# Low bunk bed with a play den

**Who and why**
- For families with two children in one small room.
- By day, the lower bed should become a den that a child opens and closes without help.

**Must fit**
- Two mattresses of 900 x 2000 mm, bought separately, up to 110 mm thick.
- A wall with skirting up to 25 mm deep and studs at 600 mm centres.

**Size and mass**
- Floor space: 2300 mm along the wall, 1150 mm out from it, any cloth included.
- Height: 1250 mm at most, so that a parent can make the upper bed from the floor.
- Mass: 50 kg at most without mattresses, for two adults to carry.

**Loads**
- 1000 N through the mattress anywhere on each deck.
- 1000 N on any step.
- 500 N sideways on the top of the guard, at the middle of each long side.

**Safety (EN 747-1)**
- Guard at least 160 mm above the thickest mattress; gaps in it 60 to 75 mm.
- Way through the guard 300 to 400 mm wide.
- Steps at least 300 mm wide, rising 200 to 300 mm each.
- Gaps in the bed bases 75 mm at most; at least 750 mm clear between the two bases.
- No opening between 75 and 230 mm.
- No open hole 7 to 12 mm across and 10 mm or more deep.
- A lasting mark for the highest mattress top.
- Must not tip in use.

**Use**
- Dry, heated bedroom.
- Flat-packed, built by two adults with hand tools, taken apart and rebuilt when the family moves.
- Buyers may paint it or leave it as it comes.
- Den closes on every side away from the wall and lets in some daylight. Any cloth comes off for washing.
- A place for small books and toys.

**Volume and maker**
- 5,000 a year.
- We are a furniture maker with timber, board and metal machining, finishing, upholstery and sewing, and regular suppliers of hardware, plastics and textiles.

**Design reasoning**

## Stacking two beds under 1250 mm

The guard sets the upper deck. Its lowest top edge, on the end rails, is 1117 mm above the floor. Taking off 160 mm of guard, 110 mm of mattress, a 20 mm slat and a 21 mm cleat puts the deck rails' underside at 806 mm. The lower slats' tops are at 64 mm and the upper slats' undersides at 827 mm, so 763 mm is clear between the bases.

Using the full 1250 mm would lift the upper deck by 130 mm. The top step would go from 866 to 996 mm, which at 300 mm a rise needs another tread. I stay at 1120 mm.

## A ladder that stands upright

The bed is 955 mm deep. With 25 mm of skirting, 170 mm of the allowed depth remains. A ladder leaning at 15 degrees would reach out 866 x tan 15° = 232 mm, so it loses. The ladder stands upright in the plane of the front rails.

Two treads have their tops at 276 and 571 mm, and the upper deck rail at 866 mm is the last step. The openings between them are 235 mm. A 120 mm high sill closes the foot and leaves 73 mm below the first tread. The opening is 325 mm wide.

## The ladder's sides as two more posts

A one-piece front deck rail, 20 x 60 mm, would span 1979 mm. With 1000 N at its middle the stress is 1000 x 1979 / 4 / 12,000 mm³ = 41 MPa, too much for pine with ordinary knots. Instead, two stiles run from the floor to the guard top and divide the rail. The longest bay is 939.5 mm and the stress there is 20 MPa.

The cost is more joints. Each length of deck rail is dowelled into a stile's edge. Its cleat laps the stile's inner face and is bolted through it.

The stiles also hold the guard. A 500 N push at 1090 mm acts 273.5 mm above the upper cleat bolts. Across 100 x 20 mm less two 7 mm holes, that gives 137 N·m / 5,730 mm³ = 24 MPa. The stiles are therefore knot-free.

## The long side against the wall

The rear rails run unbroken for 1979 mm. The top one alone would see 500 x 1979 / 4 / 4,840 mm³ = 51 MPa from the guard push, so spacers at mid-length tie the deck rail and both guard rails together. An upright across their faces would bend less, but there is only 4.5 mm of room on the wall side and 2 mm to spare across the mattress. The spacers therefore sit between the rails, with four glued 8 x 50 mm dowels at each end.

The lower rail has no such help. Without its cleat it would sag about 41 mm under 1000 N (E = 10 GPa), and it is only 23 mm off the floor. A foot props its middle.

## Slats and timber

Sixteen slats a deck at 126 mm pitch leave gaps of 56 mm. They span 832 mm between cleats. A knee spread over two slats gives 500 x 832 / 4 / 4,667 mm³ = 22 MPa; on one bare slat it is 45 MPa. They are knot-free pine, which breaks at roughly 80 MPa.

Beech would be stronger. At 500 kg/m³ the 32 slats weigh 20 kg in pine; at 700 kg/m³ they would weigh 28 kg and take a 45 kg bed past 50 kg. All the timber we cut is pine, sanded and left bare for the buyer's paint.

## Joints that survive a house move

Wood screws in end grain would wear out with rebuilding. Each bolted rail end has an M6 bolt into a steel barrel nut and a beech dowel that stops it turning. The 70 mm bolt passes a 38 mm post and fills the 10 mm nut, centred 25 mm inside the rail.

Two bolts cross in each post at each level. In the foot posts they are 11 mm apart in height, leaving 4 mm of wood between 7 mm bores. Bolt and dowel are 22 mm apart in foot rails and 33 mm in head rails, so the two can't be swapped.

An open nut bore could trap a finger. In the rails the nut lies 4 mm deep. Where a cleat or a thick tread adds depth, the way in is widened to 12.5 mm.

## Holding it to the wall

Loose and empty, the bed tips at about 441 N x 478 mm / 1090 mm = 190 N on the guard. Two slotted steel brackets under the rear deck rail, 1800 mm apart, reach studs at 600 mm centres. They slide out 25 mm over the skirting. An upright slot keeps the deck's weight off the wall screws.

Wood screws under the rail would wear with each move, and only the brackets keep the bed from tipping. Their M4 screws therefore turn in steel inserts, 10 mm long and glued into the rail, four a bed.

## Closing the den

A rod through a sewn channel needs its own supports, and a channel can't go over a bolted rail. Cloth ties go round the rails that are already there, and untie for washing. One curtain closes each end and three close the front. The child lifts a front curtain to enter and its weight closes it. Four windows with white panes let in light.

The curtain at the ladder hangs from a ledge, leaving 90 mm for toes behind the treads' noses. A panel with three pockets ties to the top guard rail.

## Making 5,000 a year

Timber is moulded to twelve sections with 2 mm eased edges, cross-cut square and bored in jigs. The bolted front and end rails and the treads get flat-bottomed nut bores on the router, leaving 4 mm of wood. The rear rails are too long for our router, so a pointed drill does theirs. These rails are 22 mm thick, which leaves 2.9 mm beyond the point.

Curtains, bands, pockets and panes are die-cut polyester, with every edge bound, taped or turned under. Ties are laser-cut, which seals their edges. Bolts, nuts, dowels, screws, inserts, brackets and binding tape are catalogue items.

## Order of assembly

The factory glues and screws cleats to deck rails, sets the bracket inserts, glues up the rear side and sews the cloth. At home:

1. Bolt up the two end frames.
2. Build the front round the stiles.
3. Stand both sides and the lower rear rail against one end frame, add the other and tighten.
4. Screw down the slats, lower deck first.
5. Fix the brackets to the wall and tie on the cloth.

## Check against the brief

**Size and mass.** Met with the curtains hanging; a front one lifted level reaches past the depth limit while a child goes in. Question for the buyer: is that allowed for so short a time? Length is 2059 mm over bolt heads and height 1120 mm. Depth from the wall is about 1020 mm, with the front hems standing out 40 mm. Mass is 45 kg.

**Mattresses.** Met between the rails, at 902 x 2002 mm. The posts project 11.5 mm into the corners, so a mattress corner tighter than about 36 mm radius is squeezed. So are the curtain ties' bows, which lie between mattress and rail. A square-cornered mattress must be tried; if it won't lie flat, the frame must grow.

**Deck load.** Met on paper for the slats and front rails, with little margin on one bare slat. The rear deck rail alone would see 1000 x 1979 / 4 / 13,200 mm³ = 37 MPa; how much of that the spacers pass to the guard rails is to be worked out. Joints are to be tested.

**Steps.** Bending is met at 7 MPa or less under 1000 N; joints are to be tested. Width is 325 mm and rises are 276, 295 and 295 mm: met. Foothold is missed: the treads are only 30 mm deep and the top step 20 mm, with the mattress right behind it, so a bare foot can slip off. All three must be built out to the front, to a depth still to be found by trial, and will take some floor. Weight on the new front edges will twist the joints at the stiles, so the joint test must put its 1000 N there. The model below still lacks the deeper steps, and the bed can't be released until they are in.

**Guard push.** Front: 24 MPa at the stile, which holds; its bolted joints are to be tested. Rear: to be tested. I estimate that the lowest spacer joint holds 45 N·m against 30 to 35, so it needs a proof load on the first sample. The top rail then still bears about 300 N, which gives 300 x 1979 / 4 / 4,840 mm³ = 31 MPa. It must be knot-free as well, which the model doesn't ask for yet. Away from the brief's load point, 500 N in the middle of one long front guard rail gives 29 MPa, which also needs a test. That is more than the stiles see, so the long guard rails are knot-free too, in dearer timber.

**Guard and openings.** The guard is 160 mm above the mattress at the ends, with nothing to spare for timber tolerances. The end rails must grow from 57 to 60 mm high, which gives 163 mm; they are not drawn so yet. The rest is met: gaps 67 and 70 mm; way through 325 mm; slat gaps 56 mm; no opening between 75 and 230 mm.

**Clear height.** Met at 763 mm between bases, though only 742 mm under the deck rails. If the test house measures there, the upper deck and its guard must rise 8 mm, and the ladder's two upper rises must grow to 299 mm.

**Finger holes and mattress mark.** Met: 4 mm of narrow bore, and a groove at 957 mm on both stiles. The widened holes leave only 2.75 mm of cleat above them, which the end slats bridge.

**Wall and tipping.** The brackets suit the studs and the skirting. Loose, the bed misses the tipping target; fixed to the wall, it is to be tested.

**Rebuilding.** Met for the frame and for the brackets, whose screws turn in steel inserts. Flat packing and hand tools are met too: no piece is longer than 1979 mm, and a 4 mm hexagon key and screwdrivers fit all the bed's fasteners. The slat screws bite in wood and will wear: to be tested.

**Den, washing, storage and paint.** Met, but for gaps of about 34 mm above the end and outer front curtains, 15 mm beside the end ones and 70 mm between the stiles and the ladder curtain. The outer front curtains lap the stiles, and their top corners droop beyond the last ties. The buyer must say if that is closed enough; if not, the curtains must be wider and hang higher.

design.py (build123d, millimetres) builds the pieces and their assembly, and ends with product, the parts list, where each made piece names the folder of its shop programs. Its other words: bodies: what moves as one, the first standing still; joins: how the copies of a body hold; joints: a tree, each at 0 in the pose drawn; holds_by: the pair that keeps a setting, or hand, or load; stops: copies that meet at the end of a range; order: each copy with the way it comes from, and how far; show: about six seconds of the product at work; flexes: a piece that bends as the hinge; slings: cloth or cord fast to two bodies; carries: the load of its use; yearly: how many are made in a year; spec: the ratings, loads, sizes and flows of such a product.

FILE: design.py
"""Low pine bunk bed with play curtains. The foot end is at -y, the front with the ladder at +x."""
from math import radians
from typing import NamedTuple

from build123d import *


# Frame
LENGTH, WIDTH, HEIGHT = 2055, 955, 1120
POST = 38  # square
EASE = 2  # radius on the long edges of all timber
RAIL_T, END_H, SIDE_H = 20, 57, 60
REAR_T = 22  # the rear rails are too long for the router; their nut bores end in a drill's point, so they are thicker on the wall side
RAIL_SET = 16.5  # from a post's outer face to the middle of a rail
LEVELS = LOWER, DECK, MIDDLE, TOP = 23, 806, 933, 1060  # lower edges of the rails
END_L, SIDE_L = WIDTH - 2 * POST, LENGTH - 2 * POST

# Joints: heights of bolt and dowel above a rail's lower edge. Foot and head rails differ in pitch, so neither fits the other's posts.
SIDE_PINS = 12, 45
FOOT_PINS = 23, 45  # the bolt is raised 11 to pass the side rail's bolt with 4 of wood between
HEAD_PINS = 45, 12  # the head rails have their nuts near the upper edge
TREAD_PINS = 45, 12  # the dowel lies low, under the whole depth of the tread
RAIL_DOWELS, SILL_DOWELS = (25, 45), (25, 95)  # the two dowels where a deck rail meets a stile
NUT_SET = 25  # a rail's end to its barrel nut: the least that a 10 mm nut asks
BOLT_BORE, BOLT_DEPTH, NUT_BORE = 7, 40, 10.2  # for M6 connector bolts and barrel nuts
NUT_WAY = 12.5  # the way to a nut that lies deep: no open hole of 7 to 12 may be 10 deep, or it traps a finger (EN 747)
DRILL_POINT = 0.3  # the length of a 118 degree point, in diameters
DOWEL_D, DOWEL_L, DOWEL_IN_FACE, DOWEL_ROOM = 8, 30, 12, 1

# Rear guard
SPACER_W, SPACER_T = 70, 16
SPACER_L = MIDDLE - DECK - SIDE_H
SPACER_DOWEL_L, SPACER_DOWEL_COUNT, SPACER_DOWEL_PITCH = 50, 4, 16  # glued half their length into each piece

# Front, along the bed from its middle. The stiles stand in the plane of the rails as two more posts, unbroken from the floor
# to the top of the guard. Each deck rail is dowelled into a stile's edge, and its cleat laps the stile's face and is bolted through it.
STILE_T = RAIL_T  # 4 thicker than the spacers, to bear a push of 500 N on the guard
STILE_W, STILE_BOLT_PITCH = 100, 64  # knot-free
OPENING = 325
STILES = 0, STILE_W + OPENING
LONG_BAY = -SIDE_L / 2, STILES[0] - STILE_W / 2
LADDER_BAY = STILES[0] + STILE_W / 2, STILES[1] - STILE_W / 2
SHORT_BAY = STILES[1] + STILE_W / 2, SIDE_L / 2
REAR_BAY = -SIDE_L / 2, SIDE_L / 2
TREAD_T, TREAD_COUNT, TREAD_PITCH, SILL_H = 30, 2, 295, 120  # no opening in the ladder is between 75 and 230 high
TREADS = [DECK - k * TREAD_PITCH for k in range(TREAD_COUNT, 0, -1)]
TOE_ROOM, LEDGE_H = 90, 18  # a ledge holds the ladder curtain this far behind the treads' noses

# Decks
SLAT_L, SLAT_W, SLAT_T, SLAT_COUNT, SLAT_PITCH = 896, 70, 20, 16, 126  # knot-free
SLAT_SCREW_SET = 20  # from a slat's end
CLEAT_W, CLEAT_H, CLEAT_SCREW_PITCH = 35, 21, 240
CLEAT_JOINTS, CLEAT_PLAY = (0, 420), 1  # the front cleats meet behind the stiles, clear of the slat screws
CLEAT_SPANS = {"Long": (LONG_BAY[0], CLEAT_JOINTS[0]), "Ladder": CLEAT_JOINTS, "Short": (CLEAT_JOINTS[1], SHORT_BAY[1]), "Rear": REAR_BAY}
BAYS = {"Long": LONG_BAY, "Ladder": LADDER_BAY, "Short": SHORT_BAY, "Rear": REAR_BAY}
LEDGE_W = TOE_ROOM - RAIL_T - CLEAT_W
FOOT_L, FOOT_W, FOOT_SCREW_PITCH = 100, 30, 40  # the foot under the middle of the rear lower rail
MATTRESS_T, MARK_DEPTH = 110, 1  # a line across both faces of each stile marks the top of the thickest mattress
MARK_Z = DECK + CLEAT_H + SLAT_T + MATTRESS_T
RAIL_X, RAIL_Y = WIDTH / 2 - RAIL_SET, LENGTH / 2 - RAIL_SET
SLAT_SCREW_X = SLAT_L / 2 - SLAT_SCREW_SET

# Wall brackets, beside the posts on studs 600 apart. They slide out over a skirting board, and up and down on the wall screw.
BRACKET_L, BRACKET_H, BRACKET_W, BRACKET_T, BRACKET_PITCH, BRACKET_SPAN = 55, 40, 40, 3, 22, 1800
SKIRTING, WALL_SLOT, WALL_SLOT_W = 25, 12, 5.5  # the travel of the slots, and the width for a 5 mm wall screw

# Bought fasteners: M6 connector bolts, barrel nuts, sleeve nuts, countersunk wood screws, and M4 screws in inserts for the brackets
THREAD, THREAD_L, SHANK, BOLT_HEAD, BOLT_HEAD_H, KEY, SOCKET = 6, 30, 5.3, 14.5, 2, 4, 2.6
POST_BOLT_L, LADDER_BOLT_L, CLEAT_BOLT_L = 70, 130, 40
NUT_D, NUT_L, NUT_SLOT = 10, 12, 1.5
SLEEVE_D, SLEEVE_L, SLEEVE_HEAD, SLEEVE_HEAD_H, SLEEVE_SOCKET, SLEEVE_THREAD_L, SLEEVE_BORE = 8, 25, 17, 2, 4, 22, 8.2
SLAT_SCREW, CLEAT_SCREW, BRACKET_SCREW = (4, 35), (4, 50), (4, 12)
INSERT_D, INSERT_L, INSERT_PITCH = 6.5, 10, 0.7  # the insert's core; its outer thread of 8 is left off

# Curtains: width and height; they hang without creases, simplified. Every cut edge is bound, taped or turned under.
CLOTH = 0.5
END_CURTAIN, LONG_CURTAIN, DOOR_CURTAIN, LADDER_CURTAIN = (850, 760), (1000, 750), (600, 750), (340, 750)
POCKET_PANEL = 800, 430
CORNER_R, BAND_H, BINDING_W = 85, 45, 10
TURN_UNDER = 10  # at both edges of a band
SHOULDER = 20  # the top corners droop beyond the last ties, and are cut off here
WINDOW_W, WINDOW_H, WINDOW_R, WINDOW_DROP, WINDOW_BAR, BAR_R = 225, 240, 48, 75, 10, 2
POCKET_W, POCKET_H, POCKET_R, POCKET_COUNT, POCKET_PITCH, POCKET_DROP = 220, 190, 40, 3, 245, 190
SWEEP_DROP, SWEEP_R, SWEEP_ANGLE = 540, 300, 14
DROP = 36  # from the deck rail down to a curtain's top edge
LONG_AT, LADDER_AT, DOOR_AT, POCKETS_AT, POCKETS_TOP = -488, 215, 687, -460, 55  # places on the front
DOOR_LIFT = 90
TIE_W, TIE_SEAM = 22, 20
END_TIE_ROW, POCKET_TIE_ROW = (5, 197), (5, 180, POCKETS_AT)  # count, pitch and middle
LONG_TIE_ROW, DOOR_TIE_ROW, LADDER_TIE_ROW = (7, 131, -504), (4, 136, 693), (3, SLAT_PITCH, 236)  # each tie between two slats
KNOT_Z = 41
BOW_R, BOW_STEP, BOW_ANGLE, BOW_ARCS = 9.25, 0.7, 240, 7

X, Y, Z = Vector(1, 0, 0), Vector(0, 1, 0), Vector(0, 0, 1)


def row(count, pitch, middle=0):
    return [middle + (k - (count - 1) / 2) * pitch for k in range(count)]


def long(span):
    return span[1] - span[0]


def mid(span):
    return sum(span) / 2


SLATS = row(SLAT_COUNT, SLAT_PITCH)
CLEAT_SCREWS = {name: row(max(2, round(long(bay) / CLEAT_SCREW_PITCH)), CLEAT_SCREW_PITCH, mid(bay)) for name, bay in BAYS.items()}
STILE_BOLTS = [x for stile in STILES for x in row(2, STILE_BOLT_PITCH, stile)]
SPACER_DOWELS = row(SPACER_DOWEL_COUNT, SPACER_DOWEL_PITCH)
FOOT_SCREWS = row(2, FOOT_SCREW_PITCH)
BRACKETS = row(2, BRACKET_SPAN)
BRACKET_SCREWS = [x for bracket in BRACKETS for x in row(2, BRACKET_PITCH, bracket)]


# Boring patterns. Timber has its origin in the middle of its underside, and +y faces into the bed.
class Bore(NamedTuple):
    at: tuple
    along: Vector
    d: float
    depth: float
    countersink: float = 0
    pointed: bool = False  # its floor is the drill's cone, which leads into a smaller bore


def face_dowel(at, along):
    return Bore(at, along, DOWEL_D, DOWEL_IN_FACE + DOWEL_ROOM)


def end_dowel(at, along):
    return Bore(at, along, DOWEL_D, DOWEL_L - DOWEL_IN_FACE + DOWEL_ROOM)


def bolted_end(at, along, thick):
    """The cross bore for a barrel nut, counterbored in a thick piece, and the end bore for its bolt."""
    inner = thick - RAIL_T / 2
    nut = Vector(at) + along * NUT_SET + Y * inner
    counterbore = [Bore(tuple(nut), -Y, NUT_WAY, thick - RAIL_T, pointed=True)] if thick > RAIL_T else []
    return [*counterbore, Bore(tuple(nut), -Y, NUT_BORE, inner + NUT_L / 2), Bore(at, along, BOLT_BORE, BOLT_DEPTH)]


def clearance(at, along, screw, thick):
    return Bore(at, along, screw[0] + 0.5, thick, 2 * screw[0])


def pilot(at, along, screw, above):
    return Bore(at, along, 0.6 * screw[0], screw[1] - above + 1)


def rail_bores(length, pins, ends=(-1, 1), thick=RAIL_T):
    bolt, dowel = pins
    return [bore for way in ends for bore in (
        *bolted_end((way * length / 2, 0, bolt), X * -way, thick), end_dowel((way * length / 2, 0, dowel), X * -way))]


def dowelled_ends(bay, heights, ends=(-1, 1)):
    return [end_dowel((way * long(bay) / 2, 0, z), X * -way) for way in ends for z in heights]


def post_bores(side, end):
    """side: 1 front, -1 rear; end: 1 head, -1 foot."""
    x, y = side * (POST / 2 - RAIL_SET), end * (POST / 2 - RAIL_SET)
    bolt, dowel = HEAD_PINS if end > 0 else FOOT_PINS
    return [bore for z in LEVELS for bore in (
        Bore((side * POST / 2, y, z + bolt), X * -side, BOLT_BORE, POST),
        face_dowel((-side * POST / 2, y, z + dowel), X * side),
        Bore((x, end * POST / 2, z + SIDE_PINS[0]), Y * -end, BOLT_BORE, POST),
        face_dowel((x, -end * POST / 2, z + SIDE_PINS[1]), Y * end))]


def spacer_seat(z, along):
    return [Bore((x, 0, z), along, DOWEL_D, SPACER_DOWEL_L / 2 + DOWEL_ROOM) for x in SPACER_DOWELS]


def cleat_pilots(name):
    return [pilot((x - mid(BAYS[name]), RAIL_T / 2, CLEAT_H / 2), -Y, CLEAT_SCREW, CLEAT_W) for x in CLEAT_SCREWS[name]]


def cleat_bores(name):
    """For its own screws, the slats' screws, the rail's barrel nuts and the sleeve nuts at the stiles."""
    span, slat_y = CLEAT_SPANS[name], RAIL_X - SLAT_SCREW_X - (RAIL_T + CLEAT_W) / 2

    def within(places):
        return [x - mid(span) for x in places if span[0] < x < span[1]]

    return [*(clearance((x, CLEAT_W / 2, CLEAT_H / 2), -Y, CLEAT_SCREW, CLEAT_W) for x in within(CLEAT_SCREWS[name])),
            *(pilot((x, slat_y, CLEAT_H), -Z, SLAT_SCREW, SLAT_T) for x in within(SLATS)),
            *(Bore((x, CLEAT_W / 2, SIDE_PINS[0]), -Y, NUT_WAY, CLEAT_W) for x in within(row(2, SIDE_L - 2 * NUT_SET))),
            *(Bore((x, CLEAT_W / 2, CLEAT_H / 2), -Y, SLEEVE_BORE, CLEAT_W) for x in within(STILE_BOLTS if name != "Rear" else []))]


def edge_dowels(way, heights):
    return [face_dowel((way * STILE_W / 2, 0, z), X * -way) for z in heights]


def stile_seats(way, levels, pins):
    """For the rails that are bolted to one edge of a stile. The long bores are drilled from both edges."""
    bolt, dowel = pins
    return edge_dowels(way, [z + dowel for z in levels]) + [
        Bore((edge * STILE_W / 2, 0, z + bolt), X * -edge, BOLT_BORE, STILE_W / 2 + 1) for z in levels for edge in (-1, 1)]


DECKS, GUARDS = (LOWER, DECK), (MIDDLE, TOP)
OUTER_DOWELS = [z + up for z in DECKS for up in RAIL_DOWELS]
INNER_DOWELS = [LOWER + up for up in SILL_DOWELS] + [DECK + up for up in RAIL_DOWELS]

POST_BORES = {(side, end): post_bores(side, end) for side in (-1, 1) for end in (-1, 1)}
FOOT_RAIL_BORES, HEAD_RAIL_BORES = rail_bores(END_L, FOOT_PINS), rail_bores(END_L, HEAD_PINS)
LONG_GUARD_BORES, SHORT_GUARD_BORES = (rail_bores(long(bay), SIDE_PINS) for bay in (LONG_BAY, SHORT_BAY))
TREAD_BORES = rail_bores(OPENING, TREAD_PINS, thick=TREAD_T)
LONG_RAIL_BORES = rail_bores(long(LONG_BAY), SIDE_PINS, [-1]) + dowelled_ends(LONG_BAY, RAIL_DOWELS, [1]) + cleat_pilots("Long")
SHORT_RAIL_BORES = rail_bores(long(SHORT_BAY), SIDE_PINS, [1]) + dowelled_ends(SHORT_BAY, RAIL_DOWELS, [-1]) + cleat_pilots("Short")
LADDER_RAIL_BORES, LADDER_SILL_BORES = (dowelled_ends(LADDER_BAY, heights) + cleat_pilots("Ladder") for heights in (RAIL_DOWELS, SILL_DOWELS))
REAR_TOP_RAIL_BORES = rail_bores(SIDE_L, SIDE_PINS) + spacer_seat(0, Z)
REAR_MIDDLE_RAIL_BORES = REAR_TOP_RAIL_BORES + spacer_seat(SIDE_H, -Z)
REAR_LOWER_RAIL_BORES = rail_bores(SIDE_L, SIDE_PINS) + cleat_pilots("Rear") + [pilot((x, 0, 0), Z, CLEAT_SCREW, LOWER) for x in FOOT_SCREWS]
REAR_DECK_RAIL_BORES = rail_bores(SIDE_L, SIDE_PINS) + cleat_pilots("Rear") + spacer_seat(SIDE_H, -Z) + [
    Bore((x, 0, 0), Z, INSERT_D, INSERT_L + 1) for x in BRACKET_SCREWS]
SPACER_BORES = spacer_seat(0, Z) + spacer_seat(SPACER_L, -Z)
STILE_BORES = stile_seats(-1, GUARDS, SIDE_PINS) + stile_seats(1, TREADS, TREAD_PINS) + edge_dowels(-1, OUTER_DOWELS) + edge_dowels(1, INNER_DOWELS) + [
    Bore((x, -STILE_T / 2, z + CLEAT_H / 2), Y, BOLT_BORE, STILE_T) for z in DECKS for x in row(2, STILE_BOLT_PITCH)]
CENTRE_FOOT_BORES = [clearance((x, 0, 0), Z, CLEAT_SCREW, LOWER) for x in FOOT_SCREWS]
SLAT_BORES = [clearance((way * SLAT_SCREW_X, 0, SLAT_T), -Z, SLAT_SCREW, SLAT_T) for way in (-1, 1)]


# Timber
def drill(bores):
    for bore in bores:
        with Locations(Plane(bore.at, z_dir=-bore.along)):
            if bore.countersink:
                CounterSinkHole(bore.d / 2, bore.countersink / 2, bore.depth, 90)
            else:
                Hole(bore.d / 2, bore.depth)
            if bore.pointed:
                with Locations((0, 0, -bore.depth)):
                    Cone(0, bore.d / 2, DRILL_POINT * bore.d, align=DOWN, mode=Mode.SUBTRACT)


def lying(length, across, high, bores=(), inward=0):
    with BuildPart() as timber:
        with BuildSketch(Plane.YZ), Locations((inward, 0)):
            RectangleRounded(across, high, EASE, align=(Align.CENTER, Align.MIN))
        extrude(amount=length / 2, both=True)
        drill(bores)
    return timber.part


def standing(length, wide, thick, bores):
    with BuildPart() as timber:
        with BuildSketch():
            RectangleRounded(wide, thick, EASE)
        extrude(amount=length)
        drill(bores)
    return timber.part


def make_front_foot_post():
    return standing(HEIGHT, POST, POST, POST_BORES[1, -1])


def make_rear_foot_post():
    return standing(HEIGHT, POST, POST, POST_BORES[-1, -1])


def make_front_head_post():
    return standing(HEIGHT, POST, POST, POST_BORES[1, 1])


def make_rear_head_post():
    return standing(HEIGHT, POST, POST, POST_BORES[-1, 1])


def make_foot_rail():
    return lying(END_L, RAIL_T, END_H, FOOT_RAIL_BORES)


def make_head_rail():
    return lying(END_L, RAIL_T, END_H, HEAD_RAIL_BORES)


def make_long_rail():
    return lying(long(LONG_BAY), RAIL_T, SIDE_H, LONG_RAIL_BORES)


def make_ladder_rail():
    return lying(OPENING, RAIL_T, SIDE_H, LADDER_RAIL_BORES)


def make_ladder_sill():
    return lying(OPENING, RAIL_T, SILL_H, LADDER_SILL_BORES)


def make_short_rail():
    return lying(long(SHORT_BAY), RAIL_T, SIDE_H, SHORT_RAIL_BORES)


def rear_rail(bores):
    return lying(SIDE_L, REAR_T, SIDE_H, bores, inward=(RAIL_T - REAR_T) / 2)


def make_rear_lower_rail():
    return rear_rail(REAR_LOWER_RAIL_BORES)


def make_rear_deck_rail():
    return rear_rail(REAR_DECK_RAIL_BORES)


def make_rear_middle_rail():
    return rear_rail(REAR_MIDDLE_RAIL_BORES)


def make_rear_top_rail():
    return rear_rail(REAR_TOP_RAIL_BORES)


def make_long_guard():  # knot-free: a push on its middle strains it more than the stiles
    return lying(long(LONG_BAY), RAIL_T, SIDE_H, LONG_GUARD_BORES)


def make_short_guard():
    return lying(long(SHORT_BAY), RAIL_T, SIDE_H, SHORT_GUARD_BORES)


def make_spacer():
    return standing(SPACER_L, SPACER_W, SPACER_T, SPACER_BORES)


def make_stile():
    with BuildPart() as stile:
        add(standing(HEIGHT, STILE_W, STILE_T, STILE_BORES))
        with BuildSketch(Plane.YZ), Locations((-STILE_T / 2, MARK_Z), (STILE_T / 2, MARK_Z)):
            RegularPolygon(MARK_DEPTH, 4)
        extrude(amount=STILE_W / 2, both=True, mode=Mode.SUBTRACT)
    return stile.part


def make_tread():
    return lying(OPENING, TREAD_T, SIDE_H, TREAD_BORES, inward=(TREAD_T - RAIL_T) / 2)


def cleat(name):
    return lying(long(CLEAT_SPANS[name]) - CLEAT_PLAY, CLEAT_W, CLEAT_H, cleat_bores(name))


def make_long_cleat():
    return cleat("Long")


def make_ladder_cleat():
    return cleat("Ladder")


def make_short_cleat():
    return cleat("Short")


def make_rear_cleat():
    return cleat("Rear")


def make_curtain_ledge():
    return lying(OPENING, LEDGE_W, LEDGE_H)


def make_centre_foot():
    return lying(FOOT_L, FOOT_W, LOWER, CENTRE_FOOT_BORES)


def make_slat():
    return lying(SLAT_L, SLAT_W, SLAT_T, SLAT_BORES)


# Cloth. The origin is the middle of a curtain's top edge, in the middle of its thickness.
HALF, FOLD = CLOTH / 2, 1.5 * CLOTH  # FOLD: the middle radius of the tightest fold
BAND_PLY = CLOTH + 2 * FOLD
BAND_FACE = BAND_PLY + HALF
ON_FACE = Plane.XZ.offset(HALF)


def apron(width, height, inset=0):
    """A curtain's outline, drawn in at its sides and hem."""
    with BuildSketch() as outline:
        Rectangle(width - 2 * inset, height - inset, align=(Align.CENTER, Align.MAX))
        fillet(outline.vertices().group_by(Axis.Y)[0], CORNER_R - inset)
        chamfer(outline.vertices().group_by(Axis.Y)[-1], SHOULDER - inset)
    return outline.sketch


def window(inset):
    with BuildSketch() as outline:
        with Locations((0, -WINDOW_DROP - WINDOW_H / 2)):
            RectangleRounded(WINDOW_W - 2 * inset, WINDOW_H - 2 * inset, WINDOW_R - inset)
    return outline.sketch


def panel(size, glazed=False):
    with BuildPart() as cloth:
        with BuildSketch(Plane.XZ):
            add(apron(*size, inset=CLOTH))
            if glazed:
                add(window(WINDOW_BAR / 2), mode=Mode.SUBTRACT)
        extrude(amount=HALF, both=True)
    return cloth.part


def strip(line, width):
    with BuildPart() as cloth:
        with BuildSketch(Plane(line @ 0, x_dir=X, z_dir=line % 0)):
            Rectangle(width, CLOTH)
        sweep(path=line)
    return cloth.part


def band_line():
    """A band is folded over the curtain's top edge, and turned under on both faces."""
    low = FOLD + HALF - BAND_H
    with BuildLine() as middle:
        CenterArc((0, 0), BAND_PLY, 0, 180)
        for side in (-1, 1):
            ply = Line((side * BAND_PLY, 0), (side * BAND_PLY, low))
            turn = JernArc(ply @ 1, -Y, FOLD, -180 * side)
            PolarLine(turn @ 1, TURN_UNDER, 90)
    return Plane.YZ * middle.wire()


def band(size):
    with BuildPart() as cloth:
        add(strip(band_line(), size[0]))
        with BuildSketch(Plane.XZ):
            add(apron(*size, inset=CLOTH))
            Rectangle(size[0] - 2 * SHOULDER, BAND_H)
        extrude(amount=BAND_H, both=True, mode=Mode.INTERSECT)
    return cloth.part


def binding(size):
    """Bias tape folded over the sides and hem, and over the band's ends."""
    layers = (size[1], HALF), (BAND_H, BAND_FACE)
    with BuildPart() as tape:
        for high, half in layers:
            with BuildSketch(Plane.XZ):
                add(apron(*size))
                add(apron(*size, inset=BINDING_W), mode=Mode.SUBTRACT)
                Rectangle(size[0], high + CLOTH, align=(Align.CENTER, Align.MAX), mode=Mode.INTERSECT)
            extrude(amount=half + CLOTH, both=True)
        for high, half in layers:
            with BuildSketch(Plane.XZ):
                add(apron(*size, inset=CLOTH))
                Rectangle(size[0], high, align=(Align.CENTER, Align.MAX), mode=Mode.INTERSECT)
            extrude(amount=half, both=True, mode=Mode.SUBTRACT)
    return tape.part

def swept(flat):
    """A curtain or its binding, with the hem swept outward."""
    arc = radians(SWEEP_ANGLE) * SWEEP_R
    axis = Axis((0, -SWEEP_R, -SWEEP_DROP), -X)
    hem = flat.split(Plane.XY.offset(-SWEEP_DROP - arc), Keep.BOTTOM)
    with BuildPart() as cloth:
        add(flat)
        split(bisect_by=Plane.XY.offset(-SWEEP_DROP))
        revolve(cloth.faces().group_by(Axis.Z)[0], axis, SWEEP_ANGLE)
        add(hem.moved(Pos(Z * arc)).rotate(axis, SWEEP_ANGLE))
    return cloth.part


def make_end_curtain():
    return panel(END_CURTAIN, glazed=True)


def make_long_curtain():
    return swept(panel(LONG_CURTAIN, glazed=True))


def make_door_curtain():
    return swept(panel(DOOR_CURTAIN, glazed=True))

def make_ladder_curtain():
    return panel(LADDER_CURTAIN)  # hangs behind the treads, its hem loose on the lower mattress


def make_pocket_panel():
    return panel(POCKET_PANEL)


def make_end_band():
    return band(END_CURTAIN)


def make_long_band():
    return band(LONG_CURTAIN)


def make_door_band():
    return band(DOOR_CURTAIN)


def make_ladder_band():
    return band(LADDER_CURTAIN)


def make_pocket_band():
    return band(POCKET_PANEL)


def make_window_frame():  # folded tape on each face, over the seam of pane and curtain; ring and bars in one piece
    with BuildPart() as cloth:
        with BuildSketch(ON_FACE) as frame:
            add(window(0))
            add(window(WINDOW_BAR), mode=Mode.SUBTRACT)
            with Locations((0, -WINDOW_DROP - WINDOW_H / 2)):
                Rectangle(WINDOW_W - WINDOW_BAR, WINDOW_BAR)
                Rectangle(WINDOW_BAR, WINDOW_H - WINDOW_BAR)
            fillet([v for v in frame.vertices() if abs(v.X) < WINDOW_BAR or abs(v.Y + WINDOW_DROP + WINDOW_H / 2) < WINDOW_BAR], BAR_R)
        extrude(amount=CLOTH)
    return cloth.part


def make_window_pane():
    with BuildPart() as cloth:
        with BuildSketch(Plane.XZ):
            add(window(WINDOW_BAR / 2))
        extrude(amount=HALF, both=True)
    return cloth.part


def patch(inset):
    with BuildSketch() as outline:
        with Locations((0, -POCKET_H / 2)):
            Rectangle(POCKET_W - 2 * inset, POCKET_H - 2 * inset)
        fillet(outline.vertices().group_by(Axis.Y)[0], POCKET_R - inset)
    return outline.sketch


def make_pocket():
    with BuildPart() as cloth:
        with BuildSketch(ON_FACE):
            add(patch(CLOTH))
        extrude(amount=CLOTH)
    return cloth.part


def make_pocket_trim():  # bias tape all round a pocket; its ply behind the pocket is left off
    with BuildPart() as tape:
        with BuildSketch(ON_FACE):
            add(patch(0))
            add(patch(BINDING_W), mode=Mode.SUBTRACT)
        extrude(amount=2 * CLOTH)
        add(make_pocket(), mode=Mode.SUBTRACT)
    return tape.part


# Ties: the corners (y, z, radius) of the strip's middle line, round a rail's section from bow to bow
FACE, WRAP = RAIL_T / 2 + HALF, EASE + HALF
POCKET_STAND_OFF = BAND_FACE + HALF + CLOTH  # the pocket panel lies over the long curtain's band


def tie_path(high, outside, under):
    return [(FACE, KNOT_Z + BOW_R + CLOTH), (FACE, high + HALF, WRAP), (-outside, high + HALF, WRAP), *under, (FACE, KNOT_Z - BOW_R - CLOTH)]


def round_cleat(wide):
    return [(FACE + wide, -HALF, WRAP), (FACE + wide, CLEAT_H + HALF, WRAP), (FACE, CLEAT_H + HALF, FOLD)]


# The doubled middle of a tie, sewn behind its curtain's band
ROOT = [(-FACE, -DROP - TIE_SEAM, FOLD), (4 * CLOTH - FACE, -DROP - TIE_SEAM, FOLD), (4 * CLOTH - FACE, -DROP, WRAP)]
END_TIE = tie_path(END_H, FACE, [*ROOT, (FACE, -HALF, WRAP)])
FRONT_TIE = tie_path(SIDE_H, FACE, ROOT + round_cleat(CLEAT_W))
LADDER_TIE = tie_path(SIDE_H, FACE, [(-FACE, -HALF, WRAP), *round_cleat(CLEAT_W + LEDGE_W)])
POCKET_TIE = tie_path(SIDE_H, FACE + POCKET_STAND_OFF, [(-FACE - POCKET_STAND_OFF, -HALF, WRAP), (FACE, -HALF, WRAP)])


def tie_line(path):
    with BuildLine() as middle:
        FilletPolyline([corner[:2] for corner in path], radius=[corner[2] for corner in path[1:-1]])
        for end, way, hand in ((path[0], -Y, 1), (path[-1], Y, -1)):
            for k in range(BOW_ARCS):
                coil = JernArc(end, way, BOW_R - k * BOW_STEP, BOW_ANGLE * hand)
                end, way = coil @ 1, coil % 1
    return Plane.YZ * middle.wire()


def tie(path):
    return strip(tie_line(path), TIE_W)


def make_end_tie():
    return tie(END_TIE)


def make_front_tie():
    return tie(FRONT_TIE)


def make_ladder_tie():
    return tie(LADDER_TIE)


def make_pocket_tie():
    return tie(POCKET_TIE)


# Bought parts
DOWN, UP = (Align.CENTER, Align.CENTER, Align.MAX), (Align.CENTER, Align.CENTER, Align.MIN)


def make_bolt(length):
    with BuildPart() as bolt:
        Cylinder(BOLT_HEAD / 2, BOLT_HEAD_H, align=UP)
        chamfer(bolt.edges().sort_by(Axis.Z)[-1], BOLT_HEAD_H / 2)
        Cylinder(SHANK / 2, length, align=DOWN)
        with Locations((0, 0, -length)):
            Cylinder(THREAD / 2, THREAD_L, align=UP)
        with BuildSketch(Plane.XY.offset(BOLT_HEAD_H)):
            RegularPolygon(KEY / 2, 6, major_radius=False)
        extrude(amount=-SOCKET, mode=Mode.SUBTRACT)
    return bolt.part


def make_barrel_nut():
    with BuildPart() as nut:
        Cylinder(NUT_D / 2, NUT_L, align=DOWN)
        chamfer(nut.edges().filter_by(GeomType.CIRCLE), 0.5)
        with Locations(Plane.YZ.shift_origin((0, 0, -NUT_L / 2))):
            Hole(THREAD / 2, NUT_D)
        Box(NUT_D, NUT_SLOT, NUT_SLOT, align=DOWN, mode=Mode.SUBTRACT)
    return nut.part


def make_sleeve_nut():
    with BuildPart() as nut:
        Cylinder(SLEEVE_HEAD / 2, SLEEVE_HEAD_H, align=UP)
        fillet(nut.edges().sort_by(Axis.Z)[-1], 0.6 * SLEEVE_HEAD_H)
        Cylinder(SLEEVE_D / 2, SLEEVE_L, align=DOWN)
        with Locations((0, 0, -SLEEVE_L)):
            Hole(THREAD / 2, SLEEVE_THREAD_L)
        with BuildSketch(Plane.XY.offset(SLEEVE_HEAD_H)):
            RegularPolygon(KEY / 2, 6, major_radius=False)
        extrude(amount=-SLEEVE_SOCKET, mode=Mode.SUBTRACT)
    return nut.part


def make_dowel(length):  # its flutes are left off
    with BuildPart() as dowel:
        Cylinder(DOWEL_D / 2, length)
        chamfer(dowel.edges().filter_by(GeomType.CIRCLE), 1)
    return dowel.part


def make_screw(d, length):
    with BuildPart() as screw:
        with BuildSketch(Plane.XZ):
            Polygon((0, 0), (0, -length), (d / 2, 1.2 * d - length), (d / 2, -d / 2), (d, 0), align=None)
        revolve(axis=Axis.Z)
    return screw.part


def make_machine_screw(d, length):
    with BuildPart() as screw:
        with BuildSketch(Plane.XZ):
            Polygon((0, 0), (0, -length), (d / 2, -length), (d / 2, -d / 2), (d, 0), align=None)
        revolve(axis=Axis.Z)
        Box(0.8 * d, 0.2 * d, 0.4 * d, align=DOWN, mode=Mode.SUBTRACT)
        Box(0.2 * d, 0.8 * d, 0.4 * d, align=DOWN, mode=Mode.SUBTRACT)
    return screw.part


def make_insert():
    with BuildPart() as insert:
        Cylinder(INSERT_D / 2, INSERT_L, align=DOWN)
        Hole(BRACKET_SCREW[0] / 2, INSERT_L)
    return insert.part


def make_wall_bracket():
    wall, slot = -RAIL_SET - BOLT_HEAD_H, BRACKET_SCREW[0] + 0.5
    with BuildPart() as bracket:
        with Locations((0, wall, 0)):
            Box(BRACKET_W, BRACKET_L, BRACKET_T, align=(Align.CENTER, Align.MIN, Align.MAX))
            Box(BRACKET_W, BRACKET_T, BRACKET_H, align=(Align.CENTER, Align.MIN, Align.MAX))
        with BuildSketch(), Locations([(x, SKIRTING / 2) for x in row(2, BRACKET_PITCH)]):
            SlotCenterToCenter(SKIRTING, slot, rotation=90)
        extrude(amount=-BRACKET_T, mode=Mode.SUBTRACT)
        chamfer(bracket.edges(Select.LAST).group_by(Axis.Z)[0], BRACKET_SCREW[0] - slot / 2)
        with BuildSketch(Plane.XZ.offset(-wall)), Locations((0, -BRACKET_H / 2 - BRACKET_T)):
            SlotCenterToCenter(WALL_SLOT, WALL_SLOT_W, rotation=90)
        extrude(amount=-BRACKET_T, mode=Mode.SUBTRACT)
    return bracket.part


# Places. Each side of the bed has a frame in the middle of its rails: x along it, y into the bed.
FOOT, FRONT = Pos(0, -RAIL_Y, 0), Pos(RAIL_X, 0, 0) * Rot(0, 0, 90)
HEAD, REAR = Rot(0, 0, 180) * FOOT, Rot(0, 0, 180) * FRONT
POST_X, POST_Y = (WIDTH - POST) / 2, (LENGTH - POST) / 2


def pointing(side, at, way, ahead=0):
    return side * Location(Plane(Vector(at) + way * ahead, x_dir=Y, z_dir=way))


BOLTS, LADDER_BOLTS, NUTS, DOWELS = {}, {}, {}, {}


def dowels(side, x, way, heights):
    return [pointing(side, (x, 0, z), X * way, DOWEL_IN_FACE - DOWEL_L / 2) for z in heights]


def rail_joint(name, side, x, way, levels, pins, through):
    """The fasteners at the ends of a set of rails; way runs from the end grain into the post or stile."""
    bolts = [(x, 0, z + pins[0]) for z in levels]
    (BOLTS if through == POST else LADDER_BOLTS)[name] = [pointing(side, at, X * way, through) for at in bolts]
    NUTS[name] = [pointing(side, at, X * way, -NUT_SET) * Rot(0, 90, 0) * Pos(0, 0, NUT_L / 2) for at in bolts]
    DOWELS[name] = dowels(side, x, way, [z + pins[1] for z in levels])


for name, side, length, pins in (("foot", FOOT, END_L, FOOT_PINS), ("head", HEAD, END_L, HEAD_PINS),
                                 ("front", FRONT, SIDE_L, SIDE_PINS), ("rear", REAR, SIDE_L, SIDE_PINS)):
    for way in (-1, 1):
        rail_joint((name, way), side, way * length / 2, way, LEVELS, pins, POST)
for name, x, way in (("long", LONG_BAY[1], 1), ("short", SHORT_BAY[0], -1)):
    rail_joint(name, FRONT, x, way, GUARDS, SIDE_PINS, STILE_W)
    DOWELS[name] += dowels(FRONT, x, way, OUTER_DOWELS)
for way, x in zip((-1, 1), LADDER_BAY):
    rail_joint(("ladder", way), FRONT, x, way, TREADS, TREAD_PINS, STILE_W)
    DOWELS["ladder", way] += dowels(FRONT, x, way, INNER_DOWELS)
SPACER_DOWEL_PLACES = {(n, end): [REAR * Pos(x, 0, z + SIDE_H + end * SPACER_L) for x in SPACER_DOWELS]
                       for n, z in enumerate((DECK, MIDDLE), 1) for end in (0, 1)}

SIDES = {name: REAR if name == "Rear" else FRONT for name in BAYS}
CLEATS = {name: [side * Pos(mid(CLEAT_SPANS[name]), (RAIL_T + CLEAT_W) / 2, z) for z in DECKS] for name, side in SIDES.items()}
CLEAT_SCREW_PLACES = {(name, n): [side * Pos(x, RAIL_T / 2 + CLEAT_W, z + CLEAT_H / 2) * Rot(-90, 0, 0) for x in CLEAT_SCREWS[name]]
                      for name, side in SIDES.items() for n, z in enumerate(DECKS, 1)}
CLEAT_SCREW_PLACES["foot"] = [pointing(REAR, (x, 0, 0), -Z) for x in FOOT_SCREWS]
CROSSINGS = [FRONT * Pos(x, 0, z + CLEAT_H / 2) for z in DECKS for x in STILE_BOLTS]
SLAT_PLACES = {z: [Pos(0, y, z + CLEAT_H) for y in SLATS] for z in DECKS}
SLAT_SCREW_PLACES = {z: [place * Pos(bore.at) for place in places for bore in SLAT_BORES] for z, places in SLAT_PLACES.items()}

HUNG = FACE + HALF + BAND_FACE  # from the middle of a rail to the middle of its curtain
OUTSIDE = Pos(0, -HUNG, DECK - DROP)
END_PLACES = [FOOT * OUTSIDE, HEAD * OUTSIDE]
LONG_PLACE, DOOR_PLACE = FRONT * Pos(LONG_AT, 0, 0) * OUTSIDE, FRONT * Pos(DOOR_AT, 0, 0) * OUTSIDE
LADDER_PLACE = FRONT * Pos(LADDER_AT, HUNG + CLEAT_W + LEDGE_W, DECK + LEDGE_H)
POCKETS_PLACE = FRONT * Pos(POCKETS_AT, -HUNG - POCKET_STAND_OFF, TOP + POCKETS_TOP)
POCKET_PLACES = [POCKETS_PLACE * Pos(x, 0, -POCKET_DROP) for x in row(POCKET_COUNT, POCKET_PITCH)]
WINDOW_PLACES = [*END_PLACES, LONG_PLACE, DOOR_PLACE]
END_TIES = {name: [side * Pos(x, 0, DECK) for x in row(*END_TIE_ROW)] for name, side in (("foot", FOOT), ("head", HEAD))}
FRONT_TIES = {name: [FRONT * Pos(x, 0, DECK) for x in row(*ties)] for name, ties in (("long", LONG_TIE_ROW), ("door", DOOR_TIE_ROW))}
LADDER_TIES = {"ladder": [FRONT * Pos(x, 0, DECK) for x in row(*LADDER_TIE_ROW)]}
POCKET_TIES = {"pockets": [FRONT * Pos(x, 0, TOP) for x in row(*POCKET_TIE_ROW)]}


def copies(piece, places):
    if isinstance(places, dict):
        places = [place for some in places.values() for place in some]
    return [place * piece for place in places]


def along_front(span, levels):
    return [FRONT * Pos(mid(span), 0, z) for z in levels]


if __name__ == "__main__":
    assembly = Compound(children=[
        Pos(POST_X, -POST_Y, 0) * make_front_foot_post(),  # Front foot post-1
        Pos(-POST_X, -POST_Y, 0) * make_rear_foot_post(),  # Rear foot post-1
        Pos(POST_X, POST_Y, 0) * make_front_head_post(),  # Front head post-1
        Pos(-POST_X, POST_Y, 0) * make_rear_head_post(),  # Rear head post-1
        *copies(make_foot_rail(), [FOOT * Pos(0, 0, z) for z in LEVELS]),  # Foot rail
        *copies(make_head_rail(), [HEAD * Pos(0, 0, z) for z in LEVELS]),  # Head rail
        *copies(make_long_rail(), along_front(LONG_BAY, DECKS)),  # Long rail
        FRONT * Pos(mid(LADDER_BAY), 0, LOWER) * make_ladder_sill(),  # Ladder sill-1
        FRONT * Pos(mid(LADDER_BAY), 0, DECK) * make_ladder_rail(),  # Ladder rail-1
        *copies(make_short_rail(), along_front(SHORT_BAY, DECKS)),  # Short rail
        REAR * Pos(0, 0, LOWER) * make_rear_lower_rail(),  # Rear lower rail-1
        REAR * Pos(0, 0, DECK) * make_rear_deck_rail(),  # Rear deck rail-1
        REAR * Pos(0, 0, MIDDLE) * make_rear_middle_rail(),  # Rear middle rail-1
        REAR * Pos(0, 0, TOP) * make_rear_top_rail(),  # Rear top rail-1
        *copies(make_long_guard(), along_front(LONG_BAY, GUARDS)),  # Long guard
        *copies(make_short_guard(), along_front(SHORT_BAY, GUARDS)),  # Short guard
        *copies(make_spacer(), [REAR * Pos(0, 0, z + SIDE_H) for z in (DECK, MIDDLE)]),  # Spacer
        *copies(make_stile(), [FRONT * Pos(x, 0, 0) * Rot(0, 0, 180 * k) for k, x in enumerate(STILES)]),  # Stile
        *copies(make_tread(), along_front(LADDER_BAY, TREADS)),  # Tread
        *copies(make_long_cleat(), CLEATS["Long"]),  # Long cleat
        *copies(make_ladder_cleat(), CLEATS["Ladder"]),  # Ladder cleat
        *copies(make_short_cleat(), CLEATS["Short"]),  # Short cleat
        *copies(make_rear_cleat(), CLEATS["Rear"]),  # Rear cleat
        FRONT * Pos(mid(LADDER_BAY), RAIL_T / 2 + CLEAT_W + LEDGE_W / 2, DECK) * make_curtain_ledge(),  # Curtain ledge-1
        REAR * make_centre_foot(),  # Centre foot-1
        *copies(make_slat(), SLAT_PLACES),  # Slat
        *copies(make_bolt(POST_BOLT_L), BOLTS),  # Post bolt
        *copies(make_bolt(LADDER_BOLT_L), LADDER_BOLTS),  # Ladder bolt
        *copies(make_bolt(CLEAT_BOLT_L), [place * Pos(0, -STILE_T / 2, 0) * Rot(90, 0, 0) for place in CROSSINGS]),  # Cleat bolt
        *copies(make_sleeve_nut(), [place * Pos(0, RAIL_T / 2 + CLEAT_W, 0) * Rot(-90, 0, 0) for place in CROSSINGS]),  # Sleeve nut
        *copies(make_barrel_nut(), NUTS),  # Barrel nut
        *copies(make_dowel(DOWEL_L), DOWELS),  # Dowel
        *copies(make_dowel(SPACER_DOWEL_L), SPACER_DOWEL_PLACES),  # Spacer dowel
        *copies(make_screw(*CLEAT_SCREW), CLEAT_SCREW_PLACES),  # Cleat screw
        *copies(make_screw(*SLAT_SCREW), SLAT_SCREW_PLACES),  # Slat screw
        *copies(make_wall_bracket(), [REAR * Pos(x, 0, DECK) for x in BRACKETS]),  # Wall bracket
        *copies(make_insert(), [pointing(REAR, (x, 0, DECK), -Z) for x in BRACKET_SCREWS]),  # Bracket insert
        *copies(make_machine_screw(*BRACKET_SCREW), [pointing(REAR, (x, 0, DECK), -Z, BRACKET_T) for x in BRACKET_SCREWS]),  # Bracket screw
        *copies(make_end_curtain(), END_PLACES),  # End curtain
        *copies(make_end_band(), END_PLACES),  # End band
        *copies(binding(END_CURTAIN), END_PLACES),  # End binding
        LONG_PLACE * make_long_curtain(),  # Long curtain-1
        LONG_PLACE * make_long_band(),  # Long band-1
        LONG_PLACE * swept(binding(LONG_CURTAIN)),  # Long binding-1
        DOOR_PLACE * make_door_curtain(),  # Door curtain-1
        DOOR_PLACE * make_door_band(),  # Door band-1
        DOOR_PLACE * swept(binding(DOOR_CURTAIN)),  # Door binding-1
        LADDER_PLACE * make_ladder_curtain(),  # Ladder curtain-1
        LADDER_PLACE * make_ladder_band(),  # Ladder band-1
        LADDER_PLACE * binding(LADDER_CURTAIN),  # Ladder binding-1
        POCKETS_PLACE * make_pocket_panel(),  # Pocket panel-1
        POCKETS_PLACE * make_pocket_band(),  # Pocket band-1
        POCKETS_PLACE * binding(POCKET_PANEL),  # Pocket binding-1
        *copies(make_pocket(), POCKET_PLACES),  # Pocket
        *copies(make_pocket_trim(), POCKET_PLACES),  # Pocket trim
        *copies(make_window_frame(), [place * Rot(0, 0, turn) for place in WINDOW_PLACES for turn in (0, 180)]),  # Window frame
        *copies(make_window_pane(), WINDOW_PLACES),  # Window pane
        *copies(make_end_tie(), END_TIES),  # End tie
        *copies(make_front_tie(), FRONT_TIES),  # Front tie
        *copies(make_ladder_tie(), LADDER_TIES),  # Ladder tie
        *copies(make_pocket_tie(), POCKET_TIES),  # Pocket tie
    ])


# Order of assembly
PLACES = {"Post bolt": BOLTS, "Ladder bolt": LADDER_BOLTS, "Barrel nut": NUTS, "Dowel": DOWELS, "Spacer dowel": SPACER_DOWEL_PLACES,
          "Cleat screw": CLEAT_SCREW_PLACES, "Slat": SLAT_PLACES, "Slat screw": SLAT_SCREW_PLACES,
          "End tie": END_TIES, "Front tie": FRONT_TIES, "Ladder tie": LADDER_TIES, "Pocket tie": POCKET_TIES}


def named(piece, key):
    keys = [k for k, some in PLACES[piece].items() for _ in some]
    return [f"{piece}-{n}" for n, k in enumerate(keys, 1) if k == key]


def first(piece, count):
    return [f"{piece}-{n + 1}" for n in range(count)]


def put(names, way, travel=100):
    return {"put": [names] if isinstance(names, str) else names, "from": [round(v) for v in way], "travel": travel}


def driven(piece, key, travel=150):
    return put(named(piece, key), PLACES[piece][key][0].z_axis.direction, travel)


def dowelled(key, way):
    return put(named("Dowel", key), way, DOWEL_L)


def bolted(*keys):
    return [step for key in keys for step in (driven("Barrel nut", key, RAIL_T + CLEAT_W), driven("Post bolt" if key in BOLTS else "Ladder bolt", key))]


def end_frame(end, way):
    return {"group": end, "steps": [
        {"put": [f"Rear {end} post-1"]}, dowelled((end, -way), X), put(first(f"{end.title()} rail", len(LEVELS)), X),
        dowelled((end, way), X), put(f"Front {end} post-1", X), *bolted((end, -1), (end, 1))]}

# Each cleat, and the rail that it is glued and screwed to at the factory
CLEATED = {("Long", 1): "Long rail-1", ("Long", 2): "Long rail-2", ("Ladder", 1): "Ladder sill-1", ("Ladder", 2): "Ladder rail-1",
           ("Short", 1): "Short rail-1", ("Short", 2): "Short rail-2", ("Rear", 1): "Rear lower rail-1", ("Rear", 2): "Rear deck rail-1"}
GLUED_ON = {("Ladder", 2): [put("Curtain ledge-1", -X)], ("Rear", 1): [put("Centre foot-1", -Z), driven("Cleat screw", "foot")],
            ("Rear", 2): [put(first("Bracket insert", len(BRACKET_SCREWS)), -Z)]}


def cleated(key):
    return {"group": "{} {}".format(*key), "steps": [
        {"put": ["{} cleat-{}".format(*key)]}, put(CLEATED[key], -X if key[0] == "Rear" else X), driven("Cleat screw", key), *GLUED_ON.get(key, [])]}


def deck_rails(name, way):
    return [put(f"@{name} {n}", way) for n in (1, 2)]


REAR_RAILS = "Rear deck rail-1", "Rear middle rail-1", "Rear top rail-1"


def spaced(n):
    return [driven("Spacer dowel", (n, 0)), put(f"Spacer-{n}", Z), driven("Spacer dowel", (n, 1)), put(REAR_RAILS[n], Z)]


def glazing(n):
    return [([f"Window frame-{2 * n}"], -1), ([f"Window pane-{n}"], 1), ([f"Window frame-{2 * n - 1}"], 1)]


class Curtain(NamedTuple):
    cloth: str
    band: str
    binding: str
    ties: list
    rail: str
    back: Vector  # the side that its ties are sewn to
    layers: list = []  # what else is sewn on, in turn: on the face (1) or on the back (-1)

SEWN = [
    Curtain("End curtain-1", "End band-1", "End binding-1", named("End tie", "foot"), "Foot rail-2", Y, glazing(1)),
    Curtain("End curtain-2", "End band-2", "End binding-2", named("End tie", "head"), "Head rail-2", -Y, glazing(2)),
    Curtain("Long curtain-1", "Long band-1", "Long binding-1", named("Front tie", "long"), "Long rail-2", -X, glazing(3)),
    Curtain("Door curtain-1", "Door band-1", "Door binding-1", named("Front tie", "door"), "Short rail-2", -X, glazing(4)),
    Curtain("Ladder curtain-1", "Ladder band-1", "Ladder binding-1", named("Ladder tie", "ladder"), "Ladder rail-1", X),
    Curtain("Pocket panel-1", "Pocket band-1", "Pocket binding-1", named("Pocket tie", "pockets"), "Long guard-2", -X,
            [(first("Pocket", POCKET_COUNT), 1), (first("Pocket trim", POCKET_COUNT), 1)])]


def sewn_and_tied(curtain):
    bound = {"put": [curtain.binding], "in_place": "wound"}  # the tape is folded over the edge as it is sewn on
    return [{"group": f"{curtain.cloth} sewn", "steps": [
        {"put": [curtain.cloth]}, *[put(names, curtain.back * -side) for names, side in curtain.layers],
        put(curtain.band, Z), put(curtain.ties, curtain.back), bound]},
        {"put": [f"@{curtain.cloth} sewn"], "in_place": "tied"}]


ORDER = [
    end_frame("foot", 1), end_frame("head", -1), *map(cleated, CLEATED),
    {"group": "front", "steps": [
        {"put": ["Stile-1"]}, dowelled(("ladder", -1), Y), put(first("Tread", TREAD_COUNT), Y), *deck_rails("Ladder", Y),
        dowelled(("ladder", 1), Y), put("Stile-2", Y), *bolted(("ladder", -1), ("ladder", 1)),
        dowelled("long", -Y), put(first("Long guard", 2), -Y), *deck_rails("Long", -Y),
        dowelled("short", Y), put(first("Short guard", 2), Y), *deck_rails("Short", Y), *bolted("long", "short"),
        put(first("Sleeve nut", len(CROSSINGS)), -X), put(first("Cleat bolt", len(CROSSINGS)), X)]},
    {"group": "rear", "steps": [{"put": ["@Rear 2"]}, *spaced(1), *spaced(2)]},
    {"put": ["@foot"]}, dowelled(("front", -1), Y), dowelled(("rear", 1), Y),
    put("@front", Y), put("@rear", Y), put("@Rear 1", Y), *bolted(("front", -1), ("rear", 1)),
    dowelled(("front", 1), Y), dowelled(("rear", -1), Y), put("@head", Y), *bolted(("front", 1), ("rear", -1)),
    {"put": named("Slat", LOWER), "path": [[0, 0, 100], [-WIDTH, 0, 0]]}, driven("Slat screw", LOWER),
    driven("Slat", DECK, 300), driven("Slat screw", DECK),
    put(first("Wall bracket", 2), -Z), put(first("Bracket screw", len(BRACKET_SCREWS)), -Z),
    *[step for curtain in SEWN for step in sewn_and_tied(curtain)]]

PINK, PALE_PINK, WHITE, GREY_WHITE = "#be3482 fabric", "#df83aa fabric", "#ffffff fabric", "#d4d6d5 fabric"


def made(material, finish, *names):
    return {name: {"folder": name.lower().replace(" ", "_"), "material": material, "finish": finish} for name in names}


def connector_bolt(length, grams):
    return {"bought": f"furniture connector bolt M6 x {length}, 4 mm hex socket, zinc steel", "material": "zinc steel", "finish": "zinc steel", "grams": grams,
            "threads": [{"male": True, "d": THREAD, "pitch": 1, "from": [0, 0, -length], "to": [0, 0, THREAD_L - length]}]}


product = {
    "name": "Low pine bunk bed with play curtains",
    "yearly": 5000,
    "pieces": {
        **made("pine", "pine", "Front foot post", "Rear foot post", "Front head post", "Rear head post", "Foot rail", "Head rail",
               "Long rail", "Ladder rail", "Ladder sill", "Short rail", "Rear lower rail", "Rear deck rail", "Rear middle rail", "Rear top rail",
               "Long guard", "Short guard", "Spacer", "Stile", "Tread", "Long cleat", "Ladder cleat", "Short cleat", "Rear cleat",
               "Curtain ledge", "Centre foot", "Slat"),
        # all the cloth is woven polyester
        **made("fabric", PINK, "End curtain", "Long curtain", "Door curtain", "Ladder curtain", "Pocket panel",
               "End tie", "Front tie", "Ladder tie", "Pocket tie"),
        **made("fabric", PALE_PINK, "End band", "Long band", "Door band", "Ladder band", "Pocket band", "Pocket"),
        **made("fabric", WHITE, "Window pane"),
        **{name: {"bought": "polyester bias binding tape 20 mm, off the roll", "material": "fabric", "finish": GREY_WHITE}
           for name in ("End binding", "Long binding", "Door binding", "Ladder binding", "Pocket binding", "Pocket trim", "Window frame")},
        "Post bolt": connector_bolt(POST_BOLT_L, 14),
        "Ladder bolt": connector_bolt(LADDER_BOLT_L, 25),
        "Cleat bolt": connector_bolt(CLEAT_BOLT_L, 9),
        "Sleeve nut": {"bought": "sleeve nut M6 x 25, flat head 17, hexagon socket 4, steel", "material": "mild steel S235", "finish": "zinc steel", "grams": 9.1,
                       "threads": [{"male": False, "d": THREAD, "pitch": 1, "from": [0, 0, -SLEEVE_L], "to": [0, 0, SLEEVE_THREAD_L - SLEEVE_L]}]},
        "Barrel nut": {"bought": "cross dowel barrel nut M6, 10 x 12, slotted, steel", "material": "mild steel S235", "finish": "zinc steel", "grams": 5.6,
                       "threads": [{"male": False, "d": THREAD, "pitch": 1, "from": [-NUT_D / 2, 0, -NUT_L / 2], "to": [NUT_D / 2, 0, -NUT_L / 2]}]},
        "Dowel": {"bought": "fluted beech pin 8 x 30", "material": "beech", "finish": "beech", "grams": 1},
        "Spacer dowel": {"bought": "fluted beech pin 8 x 50", "material": "beech", "finish": "beech", "grams": 1.7},
        **{f"{name} screw": {"bought": "WOOD {}x{}".format(*size)}
           for name, size in (("Cleat", CLEAT_SCREW), ("Slat", SLAT_SCREW))},
        "Bracket screw": {"bought": "countersunk machine screw M4 x 12, cross recess, zinc steel", "material": "zinc steel", "finish": "zinc steel", "grams": 1.3,
                          "threads": [{"male": True, "d": BRACKET_SCREW[0], "pitch": INSERT_PITCH, "from": [0, 0, -BRACKET_SCREW[1]], "to": [0, 0, -BRACKET_T]}]},
        "Bracket insert": {"bought": "threaded insert for wood M4 x 10, outer thread 8, steel", "material": "mild steel S235", "finish": "zinc steel", "grams": 2,
                           "threads": [{"male": False, "d": BRACKET_SCREW[0], "pitch": INSERT_PITCH, "from": [0, 0, -INSERT_L], "to": [0, 0, 0]}]},
        # the bed stands on the floor and these are screwed to a wall; the wall, its plugs and its screws are left out
        "Wall bracket": {"bought": "slotted angle bracket 55 x 40 x 40 x 3, zinc steel", "material": "mild steel S235", "finish": "zinc steel", "grams": 76}},
    "joins": [
        *[["{} cleat-{}".format(*key), rail, "glue"] for key, rail in CLEATED.items()],
        ["Curtain ledge-1", "Ladder cleat-2", "glue"], ["Centre foot-1", "Rear lower rail-1", "glue"],
        *[[copy, "Rear deck rail-1", "glue"] for copy in first("Bracket insert", len(BRACKET_SCREWS))],
        *[[piece, f"Spacer-{n}", "glue"] for n, end in SPACER_DOWEL_PLACES for piece in (REAR_RAILS[n + end - 1], *named("Spacer dowel", (n, end)))],
        *[[copy, REAR_RAILS[n + end - 1], "glue"] for n, end in SPACER_DOWEL_PLACES for copy in named("Spacer dowel", (n, end))],
        *[[copy, curtain.cloth, "sew"] for curtain in SEWN for copy in (curtain.band, curtain.binding, *(c for names, _ in curtain.layers for c in names))],
        *[[copy, curtain.band, "sew"] for curtain in SEWN for copy in curtain.ties],
        *[[copy, curtain.rail, "tie"] for curtain in SEWN for copy in curtain.ties]],
    "bodies": {"frame": ["Front foot post-1"],
               "door curtain": ["Door curtain-1", "Door band-1", "Door binding-1", "Window frame-7", "Window frame-8", "Window pane-4"]},
    "joints": [{"name": "door", "type": "hinge", "on": "frame", "moves": "door curtain", "at": list(DOOR_PLACE.position), "axis": [0, -1, 0],
                "range": [0, DOOR_LIFT], "flexes": named("Front tie", "door")[0], "holds_by": "hand"}],
    "slings": [[copy, "frame", "door curtain"] for copy in named("Front tie", "door")[1:]],
    "stops": [{"joint": "door", "at": 0, "between": ["Door binding-1", "Stile-2"]}],
    "show": [{"move": {"door": DOOR_LIFT}, "seconds": 2.5}, {"move": {"door": DOOR_LIFT}, "seconds": 1}, {"move": {"door": 0}, "seconds": 2.5}],
    "order": ORDER,
    "carries": [{"on": named("Slat", z), "newtons": 1000} for z in DECKS] + [
        {"on": on, "newtons": 1000} for on in (named("Slat", DECK)[3:5], ["Tread-2"], ["Ladder rail-1"])],  # a knee on two slats, a foot on a step
    "spec": {"size": [LENGTH, WIDTH, HEIGHT], "grams": 45000,  # the size is the frame's, without bolt heads and cloth
             "loads": [{"on": "Stile-1", "newtons": 500, "way": [1, 0, 0], "at": [RAIL_X, STILES[0], TOP + SIDE_H / 2]},
                       {"on": "Rear top rail-1", "newtons": 500, "way": [1, 0, 0], "at": [-RAIL_X, 0, TOP + SIDE_H / 2]}]},
}
